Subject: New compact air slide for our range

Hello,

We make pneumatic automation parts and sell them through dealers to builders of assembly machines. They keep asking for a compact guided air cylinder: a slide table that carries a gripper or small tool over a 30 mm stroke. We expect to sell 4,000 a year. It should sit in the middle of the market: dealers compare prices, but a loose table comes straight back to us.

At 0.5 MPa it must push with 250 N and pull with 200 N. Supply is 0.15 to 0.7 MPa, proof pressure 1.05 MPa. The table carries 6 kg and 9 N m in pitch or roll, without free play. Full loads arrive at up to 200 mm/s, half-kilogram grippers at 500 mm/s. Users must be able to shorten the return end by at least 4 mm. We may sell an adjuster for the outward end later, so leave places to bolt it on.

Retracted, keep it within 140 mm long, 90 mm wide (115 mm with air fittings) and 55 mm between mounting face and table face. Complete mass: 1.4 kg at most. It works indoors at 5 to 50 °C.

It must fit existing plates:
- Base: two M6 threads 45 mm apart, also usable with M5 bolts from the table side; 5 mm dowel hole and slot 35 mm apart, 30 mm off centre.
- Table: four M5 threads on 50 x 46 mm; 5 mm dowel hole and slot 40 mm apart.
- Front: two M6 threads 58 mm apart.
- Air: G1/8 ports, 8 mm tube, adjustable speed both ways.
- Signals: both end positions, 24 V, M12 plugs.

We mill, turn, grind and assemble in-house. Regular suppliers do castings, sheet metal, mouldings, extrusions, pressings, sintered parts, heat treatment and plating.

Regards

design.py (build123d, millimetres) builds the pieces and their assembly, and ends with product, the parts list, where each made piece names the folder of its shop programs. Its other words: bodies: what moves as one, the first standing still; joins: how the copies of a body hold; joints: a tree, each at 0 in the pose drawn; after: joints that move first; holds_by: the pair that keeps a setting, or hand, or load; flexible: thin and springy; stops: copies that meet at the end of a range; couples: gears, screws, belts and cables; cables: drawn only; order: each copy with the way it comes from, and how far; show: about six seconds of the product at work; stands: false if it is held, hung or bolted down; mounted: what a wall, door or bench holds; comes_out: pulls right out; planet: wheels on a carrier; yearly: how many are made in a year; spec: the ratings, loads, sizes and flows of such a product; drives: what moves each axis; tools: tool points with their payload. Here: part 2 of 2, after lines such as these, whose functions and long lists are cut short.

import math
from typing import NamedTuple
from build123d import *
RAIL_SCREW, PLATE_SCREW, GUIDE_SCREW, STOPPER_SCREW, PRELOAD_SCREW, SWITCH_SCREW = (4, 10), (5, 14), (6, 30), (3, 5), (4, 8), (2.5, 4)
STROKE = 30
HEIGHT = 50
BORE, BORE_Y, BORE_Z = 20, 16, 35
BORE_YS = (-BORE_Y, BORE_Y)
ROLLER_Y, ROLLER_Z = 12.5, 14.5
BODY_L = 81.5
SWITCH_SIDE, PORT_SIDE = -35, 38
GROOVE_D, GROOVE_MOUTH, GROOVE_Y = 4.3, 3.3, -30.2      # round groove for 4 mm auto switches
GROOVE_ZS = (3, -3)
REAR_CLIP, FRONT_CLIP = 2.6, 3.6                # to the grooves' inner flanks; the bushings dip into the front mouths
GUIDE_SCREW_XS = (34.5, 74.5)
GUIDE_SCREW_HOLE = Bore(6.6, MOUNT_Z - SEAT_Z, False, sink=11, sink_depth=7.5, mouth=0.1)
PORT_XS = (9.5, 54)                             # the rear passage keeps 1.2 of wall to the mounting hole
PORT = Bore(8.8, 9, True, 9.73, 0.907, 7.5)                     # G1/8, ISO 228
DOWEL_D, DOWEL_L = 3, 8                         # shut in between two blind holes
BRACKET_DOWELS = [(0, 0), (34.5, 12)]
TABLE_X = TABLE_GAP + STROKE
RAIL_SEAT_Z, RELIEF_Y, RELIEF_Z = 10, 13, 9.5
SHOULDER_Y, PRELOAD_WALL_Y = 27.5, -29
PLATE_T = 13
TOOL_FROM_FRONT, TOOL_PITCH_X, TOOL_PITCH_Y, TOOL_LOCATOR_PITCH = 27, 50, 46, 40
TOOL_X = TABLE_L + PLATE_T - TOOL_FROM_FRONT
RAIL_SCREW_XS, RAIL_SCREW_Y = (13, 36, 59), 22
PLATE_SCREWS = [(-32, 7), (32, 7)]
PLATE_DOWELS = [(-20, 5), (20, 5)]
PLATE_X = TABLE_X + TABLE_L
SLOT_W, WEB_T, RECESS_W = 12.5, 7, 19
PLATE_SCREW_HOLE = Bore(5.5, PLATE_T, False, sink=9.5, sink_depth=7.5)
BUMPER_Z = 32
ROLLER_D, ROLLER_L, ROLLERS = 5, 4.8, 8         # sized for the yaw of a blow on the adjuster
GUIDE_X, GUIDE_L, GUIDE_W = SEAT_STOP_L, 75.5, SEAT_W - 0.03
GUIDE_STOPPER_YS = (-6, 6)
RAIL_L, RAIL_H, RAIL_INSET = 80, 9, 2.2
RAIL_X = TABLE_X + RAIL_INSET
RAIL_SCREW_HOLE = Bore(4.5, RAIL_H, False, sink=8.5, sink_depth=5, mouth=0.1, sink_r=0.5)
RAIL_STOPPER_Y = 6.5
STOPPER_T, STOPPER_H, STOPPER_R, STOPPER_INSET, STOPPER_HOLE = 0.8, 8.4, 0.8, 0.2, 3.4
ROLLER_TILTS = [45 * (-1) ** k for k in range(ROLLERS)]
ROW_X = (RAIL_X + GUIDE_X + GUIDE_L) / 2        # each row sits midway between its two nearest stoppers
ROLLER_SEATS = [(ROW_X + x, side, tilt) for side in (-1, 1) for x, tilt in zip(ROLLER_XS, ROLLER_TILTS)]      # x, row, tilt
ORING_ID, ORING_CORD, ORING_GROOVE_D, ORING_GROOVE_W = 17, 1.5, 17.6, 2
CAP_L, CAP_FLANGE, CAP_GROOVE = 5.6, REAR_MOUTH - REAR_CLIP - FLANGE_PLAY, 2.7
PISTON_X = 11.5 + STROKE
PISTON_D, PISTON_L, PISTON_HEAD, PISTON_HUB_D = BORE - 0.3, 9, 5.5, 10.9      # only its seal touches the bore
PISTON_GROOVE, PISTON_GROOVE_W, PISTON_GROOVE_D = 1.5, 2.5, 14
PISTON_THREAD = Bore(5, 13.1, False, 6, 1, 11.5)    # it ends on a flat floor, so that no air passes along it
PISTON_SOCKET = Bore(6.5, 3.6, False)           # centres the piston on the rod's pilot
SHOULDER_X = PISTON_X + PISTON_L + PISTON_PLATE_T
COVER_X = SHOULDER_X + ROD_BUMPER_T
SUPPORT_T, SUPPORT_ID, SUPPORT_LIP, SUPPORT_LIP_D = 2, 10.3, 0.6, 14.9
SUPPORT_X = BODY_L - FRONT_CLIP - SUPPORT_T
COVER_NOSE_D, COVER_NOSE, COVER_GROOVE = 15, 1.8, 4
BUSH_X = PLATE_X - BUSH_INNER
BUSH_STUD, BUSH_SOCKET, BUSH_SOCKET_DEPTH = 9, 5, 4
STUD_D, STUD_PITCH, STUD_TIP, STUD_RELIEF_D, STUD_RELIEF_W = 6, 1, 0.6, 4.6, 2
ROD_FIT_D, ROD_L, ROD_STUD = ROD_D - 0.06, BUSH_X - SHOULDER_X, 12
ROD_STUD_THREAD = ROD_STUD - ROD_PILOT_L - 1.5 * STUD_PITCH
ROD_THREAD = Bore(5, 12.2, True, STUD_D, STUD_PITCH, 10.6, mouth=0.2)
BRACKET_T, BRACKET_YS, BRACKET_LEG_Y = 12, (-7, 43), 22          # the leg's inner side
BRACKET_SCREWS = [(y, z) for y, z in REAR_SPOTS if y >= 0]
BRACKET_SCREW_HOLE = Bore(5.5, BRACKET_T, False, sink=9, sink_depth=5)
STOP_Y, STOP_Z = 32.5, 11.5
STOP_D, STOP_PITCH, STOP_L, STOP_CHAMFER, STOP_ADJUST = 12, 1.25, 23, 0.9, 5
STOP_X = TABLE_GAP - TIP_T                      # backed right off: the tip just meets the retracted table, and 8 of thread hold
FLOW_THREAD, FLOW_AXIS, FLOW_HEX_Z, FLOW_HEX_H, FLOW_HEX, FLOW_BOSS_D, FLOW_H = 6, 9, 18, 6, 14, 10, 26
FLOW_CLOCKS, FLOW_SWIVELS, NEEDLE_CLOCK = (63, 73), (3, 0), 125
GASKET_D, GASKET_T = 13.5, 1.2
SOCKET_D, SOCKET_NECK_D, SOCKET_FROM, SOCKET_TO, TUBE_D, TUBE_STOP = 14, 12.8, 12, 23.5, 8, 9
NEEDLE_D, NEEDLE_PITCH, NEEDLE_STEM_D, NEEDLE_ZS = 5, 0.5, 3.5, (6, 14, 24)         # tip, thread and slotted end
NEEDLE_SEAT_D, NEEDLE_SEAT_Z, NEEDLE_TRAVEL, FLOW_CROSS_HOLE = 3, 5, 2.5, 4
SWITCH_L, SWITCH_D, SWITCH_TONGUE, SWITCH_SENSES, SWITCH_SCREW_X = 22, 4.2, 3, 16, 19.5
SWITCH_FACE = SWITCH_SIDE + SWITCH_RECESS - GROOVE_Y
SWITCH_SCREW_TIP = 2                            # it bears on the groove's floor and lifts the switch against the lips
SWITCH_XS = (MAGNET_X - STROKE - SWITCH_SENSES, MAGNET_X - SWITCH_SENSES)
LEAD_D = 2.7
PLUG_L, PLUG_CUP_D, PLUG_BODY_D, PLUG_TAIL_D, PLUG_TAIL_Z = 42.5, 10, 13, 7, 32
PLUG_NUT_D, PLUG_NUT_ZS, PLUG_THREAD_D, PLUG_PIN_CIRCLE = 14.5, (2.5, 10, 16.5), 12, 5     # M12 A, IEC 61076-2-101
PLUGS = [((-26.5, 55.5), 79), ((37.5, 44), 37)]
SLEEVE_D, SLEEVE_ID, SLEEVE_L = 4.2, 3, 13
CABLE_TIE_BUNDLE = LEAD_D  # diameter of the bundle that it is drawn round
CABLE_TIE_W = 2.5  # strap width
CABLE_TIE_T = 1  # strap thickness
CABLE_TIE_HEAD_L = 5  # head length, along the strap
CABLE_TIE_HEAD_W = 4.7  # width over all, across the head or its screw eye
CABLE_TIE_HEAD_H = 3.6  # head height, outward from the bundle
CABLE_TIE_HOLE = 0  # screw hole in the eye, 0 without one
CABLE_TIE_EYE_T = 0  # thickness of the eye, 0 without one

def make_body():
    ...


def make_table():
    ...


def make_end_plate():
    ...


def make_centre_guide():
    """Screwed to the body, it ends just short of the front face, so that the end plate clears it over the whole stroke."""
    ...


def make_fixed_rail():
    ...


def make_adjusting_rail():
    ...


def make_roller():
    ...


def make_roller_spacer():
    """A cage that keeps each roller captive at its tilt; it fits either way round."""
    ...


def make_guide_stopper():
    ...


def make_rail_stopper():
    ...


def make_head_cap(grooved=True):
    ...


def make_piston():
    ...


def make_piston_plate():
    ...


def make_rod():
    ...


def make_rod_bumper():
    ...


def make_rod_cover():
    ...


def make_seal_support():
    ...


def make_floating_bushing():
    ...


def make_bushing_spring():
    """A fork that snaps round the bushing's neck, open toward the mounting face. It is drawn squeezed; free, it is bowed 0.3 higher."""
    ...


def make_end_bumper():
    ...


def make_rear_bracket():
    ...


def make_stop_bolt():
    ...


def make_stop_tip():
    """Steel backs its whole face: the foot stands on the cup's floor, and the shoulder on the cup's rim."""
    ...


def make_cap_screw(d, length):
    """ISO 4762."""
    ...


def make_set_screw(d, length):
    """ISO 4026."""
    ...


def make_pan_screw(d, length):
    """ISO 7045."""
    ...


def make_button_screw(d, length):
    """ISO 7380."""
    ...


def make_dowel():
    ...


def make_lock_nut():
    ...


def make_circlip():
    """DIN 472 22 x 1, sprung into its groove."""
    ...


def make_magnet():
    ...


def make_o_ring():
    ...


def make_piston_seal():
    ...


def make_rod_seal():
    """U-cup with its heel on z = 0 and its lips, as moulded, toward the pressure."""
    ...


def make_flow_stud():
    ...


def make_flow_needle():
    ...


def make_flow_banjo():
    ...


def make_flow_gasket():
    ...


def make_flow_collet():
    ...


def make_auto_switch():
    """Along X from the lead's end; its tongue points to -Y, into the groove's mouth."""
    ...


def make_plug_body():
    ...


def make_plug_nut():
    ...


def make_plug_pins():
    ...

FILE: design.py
def make_cable_tie_tie():
    r = CABLE_TIE_BUNDLE / 2
    with BuildPart() as tie:
        with Locations((-r - CABLE_TIE_T / 2, 0, -r - CABLE_TIE_HEAD_H / 2)):
            Box(CABLE_TIE_HEAD_L, CABLE_TIE_HEAD_W, CABLE_TIE_HEAD_H)
            fillet(tie.edges().filter_by(Axis.Z), CABLE_TIE_HEAD_L / 5)
            fillet(tie.faces().sort_by(Axis.Z)[0].edges(), CABLE_TIE_T / 3)
            Box(CABLE_TIE_T * 2, CABLE_TIE_W + 0.6, CABLE_TIE_HEAD_H, mode=Mode.SUBTRACT)  # the slot for the tail
            Box(CABLE_TIE_T, CABLE_TIE_W, CABLE_TIE_HEAD_H)  # the tail, cut flush
        with BuildSketch(Plane.XZ):  # the strap leaves the head sideways and comes back down into it
            Circle(r + CABLE_TIE_T)
            with Locations((-(r + CABLE_TIE_T) / 2, -(r + CABLE_TIE_T) / 2)):
                Rectangle(r + CABLE_TIE_T, r + CABLE_TIE_T)
            Circle(r, mode=Mode.SUBTRACT)
            with Locations((-r / 2, -r / 2)):
                Rectangle(r, r, mode=Mode.SUBTRACT)
        extrude(amount=CABLE_TIE_W / 2, both=True)
        if CABLE_TIE_HOLE:  # the screw eye below the head, its back flush with the head's side, so that the tail runs along the wall
            with BuildSketch(Plane((-r - CABLE_TIE_T / 2 - CABLE_TIE_HEAD_L / 2, 0, -r - CABLE_TIE_HEAD_H - CABLE_TIE_HOLE), (0, 1, 0), (1, 0, 0))):
                Circle(CABLE_TIE_HOLE)
                with Locations((0, CABLE_TIE_HOLE / 2 + 0.5)):
                    Rectangle(1.4 * CABLE_TIE_HOLE, CABLE_TIE_HOLE + 1)
                Circle(CABLE_TIE_HOLE / 2, mode=Mode.SUBTRACT)
            extrude(amount=CABLE_TIE_EYE_T)
    return tie.part


def make_marker_sleeve():
    """It follows the bend of the first lead; its origin is at its nearer end."""
    curve = on_lead(SLEEVE_FROM_GROOVE).inverse() * lead_curve(0)
    path = curve.trim(SLEEVE_FROM_GROOVE / curve.length, (SLEEVE_FROM_GROOVE + SLEEVE_L) / curve.length)
    with BuildPart() as sleeve:
        with BuildSketch():
            Circle(SLEEVE_D / 2)
            Circle(SLEEVE_ID / 2, mode=Mode.SUBTRACT)
        sweep(path=path)
    return sleeve.part


# ---- Places

def axial(x, y, z, way=1):
    """A piece whose own Z points along the rods, or against them."""
    return Location((x, y, z), (0, 90 * way, 0))


def on_port(x, height=0, clock=0):
    """A part of a flow control: Z out of the port, X toward the mounting face."""
    return Plane((x, PORT_SIDE + height, BORE_Z), x_dir=(0, 0, 1), z_dir=(0, 1, 0)).location * Rot(0, 0, clock)


def on_floor(spot, heading):
    way = (math.cos(math.radians(heading)), math.sin(math.radians(heading)), 0)
    return Plane((*spot, PLUG_NUT_D / 2), x_dir=(0, 0, 1), z_dir=way).location


def on_end(x, y, way, side=1):
    """A stopper or its screw on the end of a raceway that looks along way."""
    return Plane((x, y, ROLLER_Z), x_dir=(0, side, 0), z_dir=(way, 0, 0)).location


PLUG_PLACES = [on_floor(*plug) for plug in PLUGS]
FLOOR = LEAD_D / 2
LEAD_WAYS = [
    [(-11, -33, 31), (-4, -40.5, 17.5), (7.5, -44, 20), (16, -43, 23), (24.5, -42, 18.5), (24, -42, 6), (1.5, -41, FLOOR), (-5, -31, FLOOR), (-8, -10, FLOOR),
     (-20, 16, FLOOR), (-22, 33, FLOOR), (-11.5, 45, FLOOR), (10, 42, FLOOR), (36, 40, FLOOR), (72, 40.5, FLOOR), (91, 44.5, FLOOR), (110, 60, 2),
     (122, 74, 4), (127.5, 92, 4), (118.5, 116.5, FLOOR), (85, 130, FLOOR), (39, 117, FLOOR), (13, 113, 3), (-7, 109, 5.5)],
    [(-11.5, -28.5, 25), (-10.5, -22, 9), (-12.5, -7, 2.5), (-23.5, 15, FLOOR), (-25.5, 34, FLOOR), (-12, 48.5, FLOOR), (8, 46, 2.5), (32, 44, 15.5), (46, 51.5, 18),
     (59, 62, 17), (83, 64, 9), (104, 59, 5.5), (127, 47, FLOOR), (149, 41, FLOOR), (173, 42.5, FLOOR), (189, 51.5, FLOOR), (195, 67, FLOOR), (189, 85, FLOOR),
     (163, 96, FLOOR), (142, 93, FLOOR), (128, 83.5, FLOOR), (115, 75.5, FLOOR), (97, 72.5, 3), (81, 73, 6)]]
LEAD_STEP = 6
TIES_FROM_PLUG, SLEEVE_FROM_GROOVE = (3, 37), 43        # along the first lead


def lead_curve(k):
    """The free length of lead k, from the end of its groove to its plug."""
    tail = PLUG_PLACES[k] * Pos(0, 0, PLUG_L)
    points = [Vector(0, GROOVE_Y, BORE_Z + GROOVE_ZS[k]), *map(Vector, LEAD_WAYS[k]), tail.position]
    return Edge.make_spline(points, [Vector(-1, 0, 0), -tail.z_axis.direction], scale=False)


def lead(k):
    """Points and headings of lead k, from its switch to its plug."""
    curve = lead_curve(k)
    count = round(curve.length / LEAD_STEP)
    free = [(curve @ (n / count), curve % (n / count)) for n in range(count + 1)]
    free = [((p.X, p.Y, FLOOR), (way.X, way.Y, 0)) if p.Z < FLOOR else (p, way) for p, way in free]
    return [((SWITCH_XS[k], GROOVE_Y, BORE_Z + GROOVE_ZS[k]), (-1, 0, 0)), *free]


def on_lead(distance):
    """A tag on the first lead, so far from the groove, or from the plug if negative; its X points up."""
    curve = lead_curve(0)
    at = distance / curve.length % 1
    way = curve % at
    return Plane(curve @ at, x_dir=Vector(0, 0, 1) - way * way.Z, z_dir=way).location


if __name__ == "__main__":
    rod, piston, piston_plate, piston_seal, rod_bumper = make_rod(), make_piston(), make_piston_plate(), make_piston_seal(), make_rod_bumper()
    cap, cover, support, rod_seal, bushing = make_head_cap(), make_rod_cover(), make_seal_support(), make_rod_seal(), make_floating_bushing()
    circlip, o_ring, dowel, magnet, bushing_spring = make_circlip(), make_o_ring(), make_dowel(), make_magnet(), make_bushing_spring()
    roller, spacer, guide_stopper, rail_stopper = make_roller(), make_roller_spacer(), make_guide_stopper(), make_rail_stopper()
    m4, m5, m6, pan_screw = make_cap_screw(*RAIL_SCREW), make_cap_screw(*PLATE_SCREW), make_cap_screw(*GUIDE_SCREW), make_pan_screw(*STOPPER_SCREW)
    preload_screw, switch_screw, button_screw = make_set_screw(*PRELOAD_SCREW), make_set_screw(*SWITCH_SCREW), make_button_screw(*STOPPER_SCREW)
    stud, needle, banjo, collet, gasket = make_flow_stud(), make_flow_needle(), make_flow_banjo(), make_flow_collet(), make_flow_gasket()
    switch, plug_body, plug_nut, plug_pins, tie = make_auto_switch(), make_plug_body(), make_plug_nut(), make_plug_pins(), make_cable_tie_tie()
    guide_ends = ((GUIDE_X, -1), (GUIDE_X + GUIDE_L, 1))
    banjo_places = [on_port(x, FLOW_AXIS, swivel) for x, swivel in zip(PORT_XS, FLOW_SWIVELS)]
    sides = (-1, 1)
    assembly = Compound(children=[
        Pos(0, 0, BORE_Z) * make_body(),  # Body-1
        Pos(TABLE_X, 0, 0) * make_table(),  # Table-1
        Pos(PLATE_X, 0, 0) * make_end_plate(),  # End plate-1
        *[axial(PLATE_X + PLATE_T - PLATE_SCREW_HOLE.sink_depth, y, z) * m5 for y, z in PLATE_SCREWS],  # End plate screw
        *[axial(PLATE_X - DOWEL_L / 2, y, z) * dowel for y, z in PLATE_DOWELS],  # Dowel
        axial(PLATE_X, 0, BUMPER_Z, -1) * make_end_bumper(),  # End bumper-1
        Pos(GUIDE_X, 0, ROLLER_Z) * make_centre_guide(),  # Centre guide-1
        *[Pos(x, 0, HEIGHT - GUIDE_SCREW_HOLE.sink_depth) * m6 for x in GUIDE_SCREW_XS],  # Guide screw
        Pos(RAIL_X, -ROLLER_Y, ROLLER_Z) * make_adjusting_rail(),  # Adjusting rail-1
        Pos(RAIL_X, ROLLER_Y, ROLLER_Z) * make_fixed_rail(),  # Fixed rail-1
        *[Pos(TABLE_X + x, s * RAIL_SCREW_Y, RAIL_SEAT_Z + RAIL_H - RAIL_SCREW_HOLE.sink_depth) * m4 for s in sides for x in RAIL_SCREW_XS],  # Rail screw
        *[Location((TABLE_X + x, -SHOULDER_Y - PRELOAD_SCREW[1], ROLLER_Z), (90, 0, 0)) * preload_screw for x in RAIL_SCREW_XS],  # Preload screw
        *[Location((ROW_X, s * ROLLER_Y, ROLLER_Z), (90, 0, 0)) * spacer for s in sides],  # Roller spacer
        *[Location((x, s * ROLLER_Y, ROLLER_Z), (tilt, 0, 0)) * roller for x, s, tilt in ROLLER_SEATS],  # Roller
        *[on_end(x, 0, way) * guide_stopper for x, way in guide_ends],  # Guide stopper
        *[on_end(RAIL_X, s * (ROLLER_Y + RAIL_STOPPER_Y), -1, s) * rail_stopper for s in sides],  # Rail stopper
        *[on_end(x + way * STOPPER_T, y, way) * button_screw for x, way in guide_ends for y in GUIDE_STOPPER_YS],  # Guide stopper screw
        *[on_end(RAIL_X - STOPPER_T, s * (ROLLER_Y + RAIL_STOPPER_Y), -1) * pan_screw for s in sides],  # Stopper screw
        *[axial(REAR_CLIP, y, BORE_Z) * cap for y in BORE_YS],  # Head cap
        *[axial(x + ORING_GROOVE_W / 2, y, BORE_Z) * o_ring for x in (REAR_CLIP + CAP_GROOVE, COVER_X + COVER_GROOVE) for y in BORE_YS],  # O-ring
        *[axial(x, y, BORE_Z, way) * Rot(0, 0, 90) * circlip for x, way in ((REAR_CLIP, -1), (BODY_L - FRONT_CLIP, 1)) for y in BORE_YS],  # Circlip
        *[axial(SHOULDER_X, y, BORE_Z) * rod for y in BORE_YS],  # Rod
        *[axial(PISTON_X, y, BORE_Z) * piston for y in BORE_YS],  # Piston
        *[axial(PISTON_X + PISTON_L, y, BORE_Z) * piston_plate for y in BORE_YS],  # Piston plate
        *[axial(PISTON_X + PISTON_GROOVE + PISTON_GROOVE_W / 2, y, BORE_Z) * piston_seal for y in BORE_YS],  # Piston seal
        axial(PISTON_X + PISTON_HEAD, -BORE_Y, BORE_Z) * magnet,  # Magnet-1
        *[axial(SHOULDER_X, y, BORE_Z) * rod_bumper for y in BORE_YS],  # Rod bumper
        *[axial(COVER_X, y, BORE_Z) * cover for y in BORE_YS],  # Rod cover
        *[axial(SUPPORT_X - SUPPORT_LIP, y, BORE_Z, -1) * rod_seal for y in BORE_YS],  # Rod seal
        *[axial(SUPPORT_X, y, BORE_Z) * support for y in BORE_YS],  # Seal support
        *[axial(BUSH_X, y, BORE_Z) * bushing for y in BORE_YS],  # Floating bushing
        *[axial(PLATE_X + WEB_T, y, BORE_Z) * bushing_spring for y in BORE_YS],  # Bushing spring
        Pos(0, 0, BORE_Z) * make_rear_bracket(),  # Rear bracket-1
        *[axial(BRACKET_SCREW_HOLE.sink_depth - BRACKET_T, y, BORE_Z + z, -1) * m5 for y, z in BRACKET_SCREWS],  # Bracket screw
        *[axial(-DOWEL_L / 2, y, BORE_Z + z) * dowel for y, z in BRACKET_DOWELS],  # Dowel
        axial(STOP_X, STOP_Y, STOP_Z) * make_stop_bolt(),  # Stop bolt-1
        axial(STOP_X, STOP_Y, STOP_Z) * make_stop_tip(),  # Stop tip-1
        axial(-BRACKET_T, STOP_Y, STOP_Z, -1) * Rot(0, 0, 30) * make_lock_nut(),  # Lock nut-1
        *[on_port(x, 0, clock) * stud for x, clock in zip(PORT_XS, FLOW_CLOCKS)],  # Flow control stud
        *[on_port(x, 0, NEEDLE_CLOCK) * needle for x in PORT_XS],  # Flow control needle
        *[place * banjo for place in banjo_places],  # Flow control banjo
        *[place * axial(SOCKET_TO, 0, 0) * collet for place in banjo_places],  # Flow control collet
        *[on_port(x, height) * gasket for x in PORT_XS for height in (0, FLOW_HEX_Z - GASKET_T)],  # Flow control gasket
        *[Pos(x, GROOVE_Y, BORE_Z + z) * switch for x, z in zip(SWITCH_XS, GROOVE_ZS)],  # Auto switch
        *[Location((x + SWITCH_SCREW_X, GROOVE_Y + SWITCH_SCREW_TIP - SWITCH_SCREW[1], BORE_Z + z), (90, 0, 0)) * switch_screw for x, z in zip(SWITCH_XS, GROOVE_ZS)],  # Switch screw
        *[place * plug_body for place in PLUG_PLACES],  # Plug body
        *[place * plug_nut for place in PLUG_PLACES],  # Plug nut
        *[place * plug_pins for place in PLUG_PLACES],  # Plug pins
        *[on_lead(-distance) * Rot(0, 0, -135) * Rot(90, 0, 0) * tie for distance in TIES_FROM_PLUG],  # Cable tie
        on_lead(SLEEVE_FROM_GROOVE) * make_marker_sleeve(),  # Marker sleeve-1
    ])


def copies(name, first, last=None):
    return [f"{name}-{k}" for k in range(first, (last or first) + 1)]


def screw(standard, size):
    return "{} M{}x{}".format(standard, *size)


def thread(male, d, pitch, start, end):
    return {"male": male, "d": d, "pitch": pitch, "from": list(start), "to": list(end)}


def made(folder, material, finish, *threads):
    return {"folder": folder, "material": material, "finish": finish, **({"threads": list(threads)} if threads else {})}


def put(names, way=None, travel=40, **more):
    step = {"put": [names] if isinstance(names, str) else names, **more}
    return {**step, "from": way, "travel": travel} if way else step


def flow_control(k):
    return [f"Flow control {part}-{k}" for part in ("stud", "needle", "banjo", "collet")] + copies("Flow control gasket", 2 * k - 1, 2 * k)


def roller_row(k):
    return [f"Roller spacer-{k}", *copies("Roller", (k - 1) * ROLLERS + 1, k * ROLLERS)]


def caged_row(k):
    """The rollers snap into their cage sideways, every other one from the other slant."""
    spacer, *rollers = roller_row(k)
    ways = [[0, math.cos(math.radians(tilt)), math.sin(math.radians(tilt))] for tilt in ROLLER_TILTS[:2]]
    return {"group": f"row {k}", "steps": [put(spacer), *[put(rollers[n::2], way, 10) for n, way in enumerate(ways)]]}


def piston_unit(k):
    return [f"{part}-{k}" for part in ("Rod", "Piston", "Piston plate", "Piston seal", "Rod bumper", "Floating bushing", "Bushing spring")]


REAR, FRONT, ABOVE, BELOW, PORTS, SWITCHES = [-1, 0, 0], [1, 0, 0], [0, 0, 1], [0, 0, -1], [0, 1, 0], [0, -1, 0]
FLOW_CONTROL = "banjo flow control valve G1/8, 8 mm tube, meter-out, 10 bar"
PLUG = "moulded cable plug M12 A, 4 pins, 30 V, 1 A"
ADJUST_TURN = 360 * STOP_ADJUST / STOP_PITCH
NEEDLE_TURN = 360 * NEEDLE_TRAVEL / NEEDLE_PITCH
CARRIAGE = ["Table-1", "Fixed rail-1", "Adjusting rail-1", *copies("Dowel", 1, 2), *copies("Rail screw", 1, 6), *copies("Preload screw", 1, 3),
            *copies("Rail stopper", 1, 2), *copies("Stopper screw", 1, 2)]
RUN_BACK = DOWEL_L / 2 + 1      # the table stands so far back while the end plate goes over the bushings

product = {
    "name": "Air slide table, twin 20 mm bores, 30 mm stroke",
    "yearly": 4000,
    "pieces": {
        "Body": made("body", "aluminium 6063-T6", "satin anodised aluminium"),
        "Table": made("table", "aluminium 6063-T6", "satin anodised aluminium"),
        "End plate": made("end_plate", "aluminium 6061-T6", "aluminium"),
        "Centre guide": made("centre_guide", "tool steel O1", "steel"),
        "Fixed rail": made("fixed_rail", "tool steel O1", "steel"),
        "Adjusting rail": made("adjusting_rail", "tool steel O1", "steel"),
        "Roller spacer": made("roller_spacer", "PA6", "white plastic"),
        "Guide stopper": made("guide_stopper", "stainless steel 304", "stainless steel"),
        "Rail stopper": made("rail_stopper", "stainless steel 304", "stainless steel"),
        "Head cap": made("head_cap", "acetal (POM)", "black plastic"),
        "Rod": made("rod", "stainless steel 303", "stainless steel",
                    thread(True, STUD_D, STUD_PITCH, (0, 0, -ROD_STUD), (0, 0, ROD_STUD_THREAD - ROD_STUD)), thread(False, STUD_D, STUD_PITCH, (0, 0, ROD_L), (0, 0, ROD_L - ROD_THREAD.thread_depth))),
        "Piston": made("piston", "aluminium 6061-T6", "aluminium",
                       thread(False, STUD_D, STUD_PITCH, (0, 0, PISTON_L - PISTON_SOCKET.depth), (0, 0, PISTON_L - PISTON_THREAD.thread_depth))),
        "Piston plate": made("piston_plate", "aluminium 6061-T6", "aluminium"),
        "Rod bumper": made("rod_bumper", "TPU", "#c9a84c plastic"),
        "Rod cover": made("rod_cover", "aluminium 6061-T6", "anodised aluminium"),
        "Seal support": made("seal_support", "brass C360", "nickel"),
        "Floating bushing": made("floating_bushing", "stainless steel 303", "stainless steel", thread(True, STUD_D, STUD_PITCH, (0, 0, -BUSH_STUD), (0, 0, -STUD_RELIEF_W))),
        "Bushing spring": made("bushing_spring", "spring steel", "blackened spring steel"),
        "End bumper": made("end_bumper", "TPU", "#a88a3c plastic"),
        "Rear bracket": made("rear_bracket", "aluminium 6061-T6", "anodised aluminium",
                             thread(False, STOP_D, STOP_PITCH, (-BRACKET_T, STOP_Y, STOP_Z - BORE_Z), (0, STOP_Y, STOP_Z - BORE_Z))),
        "Stop bolt": made("stop_bolt", "free-cutting steel 11SMnPb30", "nickel", thread(True, STOP_D, STOP_PITCH, (0, 0, 0), (0, 0, -STOP_L))),
        "Stop tip": made("stop_tip", "TPU", "#c9a84c plastic"),
        "Roller": {"bought": f"cylindrical roller {ROLLER_D} x {ROLLER_L}, 62 HRC", "material": "bearing steel 100Cr6", "finish": "steel", "grams": 0.73},
        "End plate screw": {"bought": screw("ISO4762", PLATE_SCREW), "material": "steel", "finish": "nickel"},
        "Bracket screw": {"bought": screw("ISO4762", PLATE_SCREW), "material": "steel", "finish": "nickel"},
        "Guide screw": {"bought": screw("ISO4762", GUIDE_SCREW), "material": "steel", "finish": "nickel"},
        "Rail screw": {"bought": screw("ISO4762", RAIL_SCREW), "material": "steel", "finish": "nickel"},
        "Preload screw": {"bought": screw("ISO4026", PRELOAD_SCREW), "finish": "blackened steel"},
        "Switch screw": {"bought": screw("ISO4026", SWITCH_SCREW)},
        "Stopper screw": {"bought": screw("ISO7045", STOPPER_SCREW)},
        "Guide stopper screw": {"bought": screw("ISO7380", STOPPER_SCREW)},      # low heads: 1 mm clear of the retracted end plate
        "Dowel": {"bought": "ISO2338 3x8"},
        "Lock nut": {"bought": "ISO4035 M12x1.25", "material": "steel", "finish": "nickel"},      # with this fine pitch it is sold as DIN 439
        "O-ring": {"bought": "ORING 17x1.5", "material": "rubber NBR"},
        "Circlip": {"bought": "bore circlip DIN 472 22 x 1, groove 23 x 1.1", "material": "spring steel", "finish": "blackened spring steel", "grams": 1, "flexible": True},
        "Piston seal": {"bought": "pneumatic piston seal for 20 mm bore, double acting, NBR", "material": "rubber NBR", "finish": "black rubber", "grams": 0.4},
        "Rod seal": {"bought": "pneumatic rod seal 10 x 15 x 3, NBR u-cup", "material": "rubber NBR", "finish": "black rubber", "grams": 0.3},
        "Magnet": {"bought": "ring magnet 19 x 11 x 3.4, magnetised along, bonded ferrite", "material": "bonded ferrite", "finish": "dark grey plastic", "grams": 2.4},
        "Flow control stud": {"bought": FLOW_CONTROL, "material": "brass", "finish": "nickel", "grams": 18,
                              "threads": [thread(True, PORT.thread, PORT.pitch, (0, 0, 0), (0, 0, -FLOW_THREAD)), thread(False, NEEDLE_D, NEEDLE_PITCH, (0, 0, FLOW_H), (0, 0, NEEDLE_ZS[1] - NEEDLE_TRAVEL - NEEDLE_PITCH))]},
        "Flow control needle": {"bought": FLOW_CONTROL, "material": "brass", "finish": "blackened steel", "grams": 2,
                                "threads": [thread(True, NEEDLE_D, NEEDLE_PITCH, (0, 0, NEEDLE_ZS[1]), (0, 0, NEEDLE_ZS[2]))]},
        "Flow control banjo": {"bought": FLOW_CONTROL, "material": "brass", "finish": "nickel", "grams": 24},
        "Flow control collet": {"bought": FLOW_CONTROL, "material": "brass", "finish": "nickel", "grams": 1.8},
        "Flow control gasket": {"bought": FLOW_CONTROL, "material": "PA6", "finish": "grey plastic", "grams": 0.1},
        "Auto switch": {"bought": "solid-state auto switch for 4 mm round groove, PNP, 24 V 40 mA, with 3-core lead", "material": "PBT-GF30", "finish": "black plastic", "grams": 0.7,
                        "threads": [thread(False, SWITCH_SCREW[0], 0.45, (SWITCH_SCREW_X, SWITCH_FACE, 0), (SWITCH_SCREW_X, 0.4 * SWITCH_D, 0))]},
        "Plug body": {"bought": PLUG, "material": "PA6", "finish": "black plastic", "grams": 5},
        "Plug nut": {"bought": PLUG, "material": "brass", "finish": "nickel", "grams": 8},
        "Plug pins": {"bought": PLUG, "material": "brass", "finish": "gold", "grams": 0.4},
        "Cable tie": {"bought": "cable tie 2.5 x 100, nylon, 80 N", "material": "pa66", "finish": "natural white nylon", "grams": 0.3, "flexible": True},
        "Marker sleeve": {"bought": "cable marker sleeve for 2 to 3 mm leads", "material": "PVC", "finish": "white plastic", "grams": 0.1},
    },
    "bodies": {
        "frame": ["Body-1"],
        "table": [*CARRIAGE, "End plate-1", "End bumper-1", *copies("End plate screw", 1, 2), *piston_unit(1), *piston_unit(2), "Magnet-1"],
        **{f"roller row {k}": [f"Roller spacer-{k}"] for k in (1, 2)},
        **{f"roller {n}": [f"Roller-{n}"] for n in range(1, 2 * ROLLERS + 1)},
        "stop bolt": ["Stop bolt-1", "Stop tip-1"],
        "lock nut": ["Lock nut-1"],
        "needle 1": ["Flow control needle-1"],
        "needle 2": ["Flow control needle-2"],
    },
    "joins": [          # pistons, bushings and all screws but the switches' go in with thread locker, which isn't listed as a join
        ["End bumper-1", "End plate-1", "snap"], ["Stop tip-1", "Stop bolt-1", "snap"],
        *[[f"Bushing spring-{k}", f"Floating bushing-{k}", "snap"] for k in (1, 2)],
        *[[roller, roller_row(k)[0], "snap"] for k in (1, 2) for roller in roller_row(k)[1:]],
        *[[dowel, "Table-1", "press"] for dowel in copies("Dowel", 1, 2)],
        *[[dowel, "Body-1", "press"] for dowel in copies("Dowel", 3, 4)],
    ],
    "joints": [
        {"name": "slide", "type": "slide", "on": "frame", "moves": "table", "at": [ROW_X, 0, ROLLER_Z], "axis": FRONT, "range": [-STROKE, 0]},
        *[{"name": f"row {k}", "type": "slide", "on": "frame", "moves": f"roller row {k}", "at": [ROW_X, side * ROLLER_Y, ROLLER_Z], "axis": FRONT, "range": [-STROKE / 2, 0]}
          for k, side in ((1, -1), (2, 1))],
        *[{"name": f"roller {n}", "type": "hinge", "on": f"roller row {1 if side < 0 else 2}", "moves": f"roller {n}", "at": [x, side * ROLLER_Y, ROLLER_Z],
           "axis": [0, side * math.sin(math.radians(tilt)), -side * math.cos(math.radians(tilt))]} for n, (x, side, tilt) in enumerate(ROLLER_SEATS, 1)],
        {"name": "adjuster", "type": "screw", "on": "frame", "moves": "stop bolt", "at": [-BRACKET_T / 2, STOP_Y, STOP_Z], "axis": FRONT, "pitch": STOP_PITCH,
         "range": [0, ADJUST_TURN], "after": {"lock nut": ADJUST_TURN}, "holds_by": ["Lock nut-1", "Rear bracket-1"]},
        {"name": "lock nut", "type": "screw", "on": "stop bolt", "moves": "lock nut", "at": [-BRACKET_T, STOP_Y, STOP_Z], "axis": REAR, "pitch": STOP_PITCH,
         "range": [0, 360 * (STOP_L - STOP_X - BRACKET_T) / STOP_PITCH], "comes_out": True},
        *[{"name": f"throttle {k}", "type": "screw", "on": "frame", "moves": f"needle {k}", "at": [x, PORT_SIDE + FLOW_HEX_Z, BORE_Z], "axis": SWITCHES, "pitch": NEEDLE_PITCH,
           "range": [0, NEEDLE_TURN], "holds_by": [f"Flow control needle-{k}", f"Flow control stud-{k}"]} for k, x in enumerate(PORT_XS, 1)],
    ],
    "couples": [        # the rollers roll on guide and rail alike, so each row travels half as far as the table
        *[{"follows": f"row {k}", "drive": "slide", "ratio": 0.5, "between": [roller_row(k)[1], "Centre guide-1"], "friction": True, "planet": True} for k in (1, 2)],
        *[{"follows": f"roller {n}", "drive": "slide", "ratio": math.degrees(1 / ROLLER_D), "between": [f"Roller-{n}", "Adjusting rail-1" if side < 0 else "Fixed rail-1"],
           "friction": True, "planet": True} for n, (x, side, tilt) in enumerate(ROLLER_SEATS, 1)],
    ],
    "stops": [
        *[{"joint": "slide", "at": 0, "between": [f"Rod bumper-{k}", f"Rod cover-{k}"]} for k in (1, 2)],
        {"joint": "slide", "at": -STROKE, "between": ["End bumper-1", "Body-1"]},
        {"joint": "slide", "at": -STROKE, "between": ["Table-1", "Stop tip-1"]},      # with the adjuster turned in, this one alone, up to 5 mm sooner
    ],
    # Both pistons drive: 314 N out at 5 bar and 440 N at 7, but 236 N and 330 N back. One piston and the outward force are listed
    # The stops take 0.16 J, so the full 6 kg may arrive at 220 mm/s. The end plate closes on the body, and the table on the bracket, with up to 330 N: the machine guards both gaps.
    "drives": [{"joint": "slide", "by": ["Body-1", "Piston-1"], "rated": 314, "peak": 440, "speed": 500}],
    "tools": [{"on": "Table-1", "at": [TABLE_X + TOOL_X - TOOL_PITCH_X / 2, 0, 0], "payload_kg": 6}],
    # Air, 1.5 to 7 bar, comes from the machine's 5/2 valve: the rear port extends, the front port retracts, and the stop button dumps the supply.
    # 24 V DC, 10 mA a switch and 40 mA at most at each output, comes from the controller's input card through the M12 plugs.
    # Lead 1 reaches Auto switch-1 (retracted), lead 2 Auto switch-2 (extended); each has three cores: pin 1 +24 V, pin 3 0 V, pin 4 signal.
    # Both stay on the fixed body and pass no joint. There is no motor, brake or encoder.
    "cables": [{"d": LEAD_D, "finish": "grey plastic", "through": [["frame", [round(v, 2) for v in spot], [round(v, 3) for v in way]] for spot, way in lead(k)]} for k in (0, 1)],
    "order": [          # bores, seals, rods and raceways are greased as they go together
        put("Body-1"),
        *[step for k in (1, 2) for step in (
            {"group": f"cap {k}", "steps": [put(f"Head cap-{k}"), put(f"O-ring-{k}", FRONT, 10)]},
            put(f"@cap {k}", REAR, 15), put(f"Circlip-{k}", REAR, 10),
            {"group": f"piston {k}", "steps": [
                put(f"Rod-{k}"), put(f"Rod bumper-{k}", REAR, 20), put(f"Piston plate-{k}", REAR, 20), *[put("Magnet-1", REAR, 20)] * (k == 1),
                put(f"Piston-{k}", REAR, 20), put(f"Piston seal-{k}", REAR, 10)]},
            put(f"@piston {k}", FRONT, 50),
            {"group": f"cover {k}", "steps": [put(f"Rod cover-{k}"), put(f"O-ring-{k + 2}", REAR, 10), put(f"Rod seal-{k}", FRONT, 10)]},
            put(f"@cover {k}", FRONT, 65), put(f"Seal support-{k}", FRONT), put(f"Circlip-{k + 2}", FRONT), put(f"Floating bushing-{k}", FRONT, 15))],
        caged_row(1), caged_row(2),
        # The guide is stacked on edge, each part lying in the V below it, and is gripped across both rails until it stands in the table
        {"group": "guide", "steps": [put("Fixed rail-1"), *[put(part, SWITCHES, 15) for part in ("@row 2", "Centre guide-1", "@row 1", "Adjusting rail-1")]]},
        {"group": "table", "steps": [
            put("Table-1"), put(copies("Dowel", 1, 2), FRONT, 10), put("@guide", ABOVE, 20),
            put(copies("Rail screw", 4, 6), ABOVE, 20), put(copies("Preload screw", 1, 3), SWITCHES, 15), put(copies("Rail screw", 1, 3), ABOVE, 20),
            put("Guide stopper-1", REAR, 10), put("Guide stopper-2", FRONT), put(copies("Rail stopper", 1, 2), REAR, 30),
            put(copies("Guide stopper screw", 1, 2) + copies("Stopper screw", 1, 2), REAR), put(copies("Guide stopper screw", 3, 4), FRONT)]},
        # The guide goes into its seat and back against the shoulder, and lies against the port-side flank while its screws are tightened
        put("@table", path=[[2, 0, 0], [0, 0, -40]]), put(copies("Guide screw", 1, 2), ABOVE),
        # The springs snap onto the bushings' necks before the end plate goes over them
        put(copies("Bushing spring", 1, 2), BELOW, 20),
        # With both rods out on their bumpers, the end plate goes over the bushings; then the table's dowels run into it
        put("End plate-1", BELOW, 50, aside={**{part: [-RUN_BACK, 0, 0] for part in CARRIAGE}, **{part: [-RUN_BACK / 2, 0, 0] for part in roller_row(1) + roller_row(2)}}),
        put(copies("End plate screw", 1, 2), FRONT, 25), put("End bumper-1", path=[[-10, 0, 0], [0, 0, 30]]),
        put(copies("Dowel", 3, 4), REAR, 10), put("Rear bracket-1", REAR, 15), put(copies("Bracket screw", 1, 4), REAR, 25),

        {"group": "stop", "steps": [put("Stop bolt-1"), put("Stop tip-1", FRONT, 10)]},
        put("@stop", REAR, 20), put("Lock nut-1", REAR, 25),
        put(flow_control(1), PORTS, 15), put(flow_control(2), PORTS, 15),
        put(copies("Auto switch", 1, 2), REAR, 60), put(copies("Switch screw", 1, 2), SWITCHES, 10),
        # Each switch comes with its lead, sleeve and moulded plug on; here they are steps of their own
        put("Marker sleeve-1", in_place="threaded"),
        *[put([f"Plug {part}-{k}" for part in ("body", "nut", "pins")], PORTS, 20) for k in (1, 2)],
        put(copies("Cable tie", 1, 2), in_place="tied"),
    ],
    "show": [{"move": {"slide": -STROKE}, "seconds": 1.2}, {"move": {"slide": 0}, "seconds": 1.2}, {"move": {"slide": -STROKE}, "seconds": 0.8},
             {"move": {"slide": 0}, "seconds": 0.8}, {"move": {"slide": -STROKE}, "seconds": 1}, {"move": {"slide": 0}, "seconds": 1}],
    "stands": False,
    "mounted": ["Body-1"],
    "spec": {
        "grams": 1200,      # 1070 with the adjuster, and an estimate for flow controls, switches and plugs
        "volts": 24,
        "mates": [["Body-1", "M6"], ["Body-1", "G1/8"], ["Table-1", "M5"], ["End plate-1", "M6"]],
        "work": [{"drive": "slide", "by": "fluid", "out": "slide", "travel": STROKE, "newtons": 250, "rated": 314}],
        "loads": [{"in": "Body-1", "bar": 10.5}, {"on": "Table-1", "newtons": 60, "way": ABOVE}, {"on": "End plate-1", "newtons": 440, "way": REAR},
                  # The table is rated for 9 N m in pitch and in roll: 60 N at an overhang of 150
                  *[{"on": "Table-1", "newtons": 60, "way": ABOVE, "at": at} for at in ([ROW_X + 150, 0, 0], [ROW_X, 150, 0])],
                  # 330 N of thrust and a blow of 0.16 J, with a margin. Its 42 N m of yaw press the end rollers with 1.9 GPa, against a static limit of 4
                  {"on": "Stop bolt-1", "newtons": 1300, "way": REAR}, {"on": "Table-1", "newtons": 1300, "way": FRONT, "at": [TABLE_X, STOP_Y, STOP_Z]}],
        # The needles throttle the exhaust; the supply goes round them through each valve's check seal, which isn't drawn
        "flows": [{"of": "air", "bar": 7, "in": [room, -BORE_Y, BORE_Z + 9], "out": [x, PORT_SIDE + FLOW_AXIS, BORE_Z + TUBE_STOP - 1],
                   "open": {f"throttle {k}": 0}, "shut": {f"throttle {k}": NEEDLE_TURN}, "bore": 1.5}
                  for k, (x, room) in enumerate(zip(PORT_XS, (PISTON_X / 2, COVER_X)), 1)],
    },
}
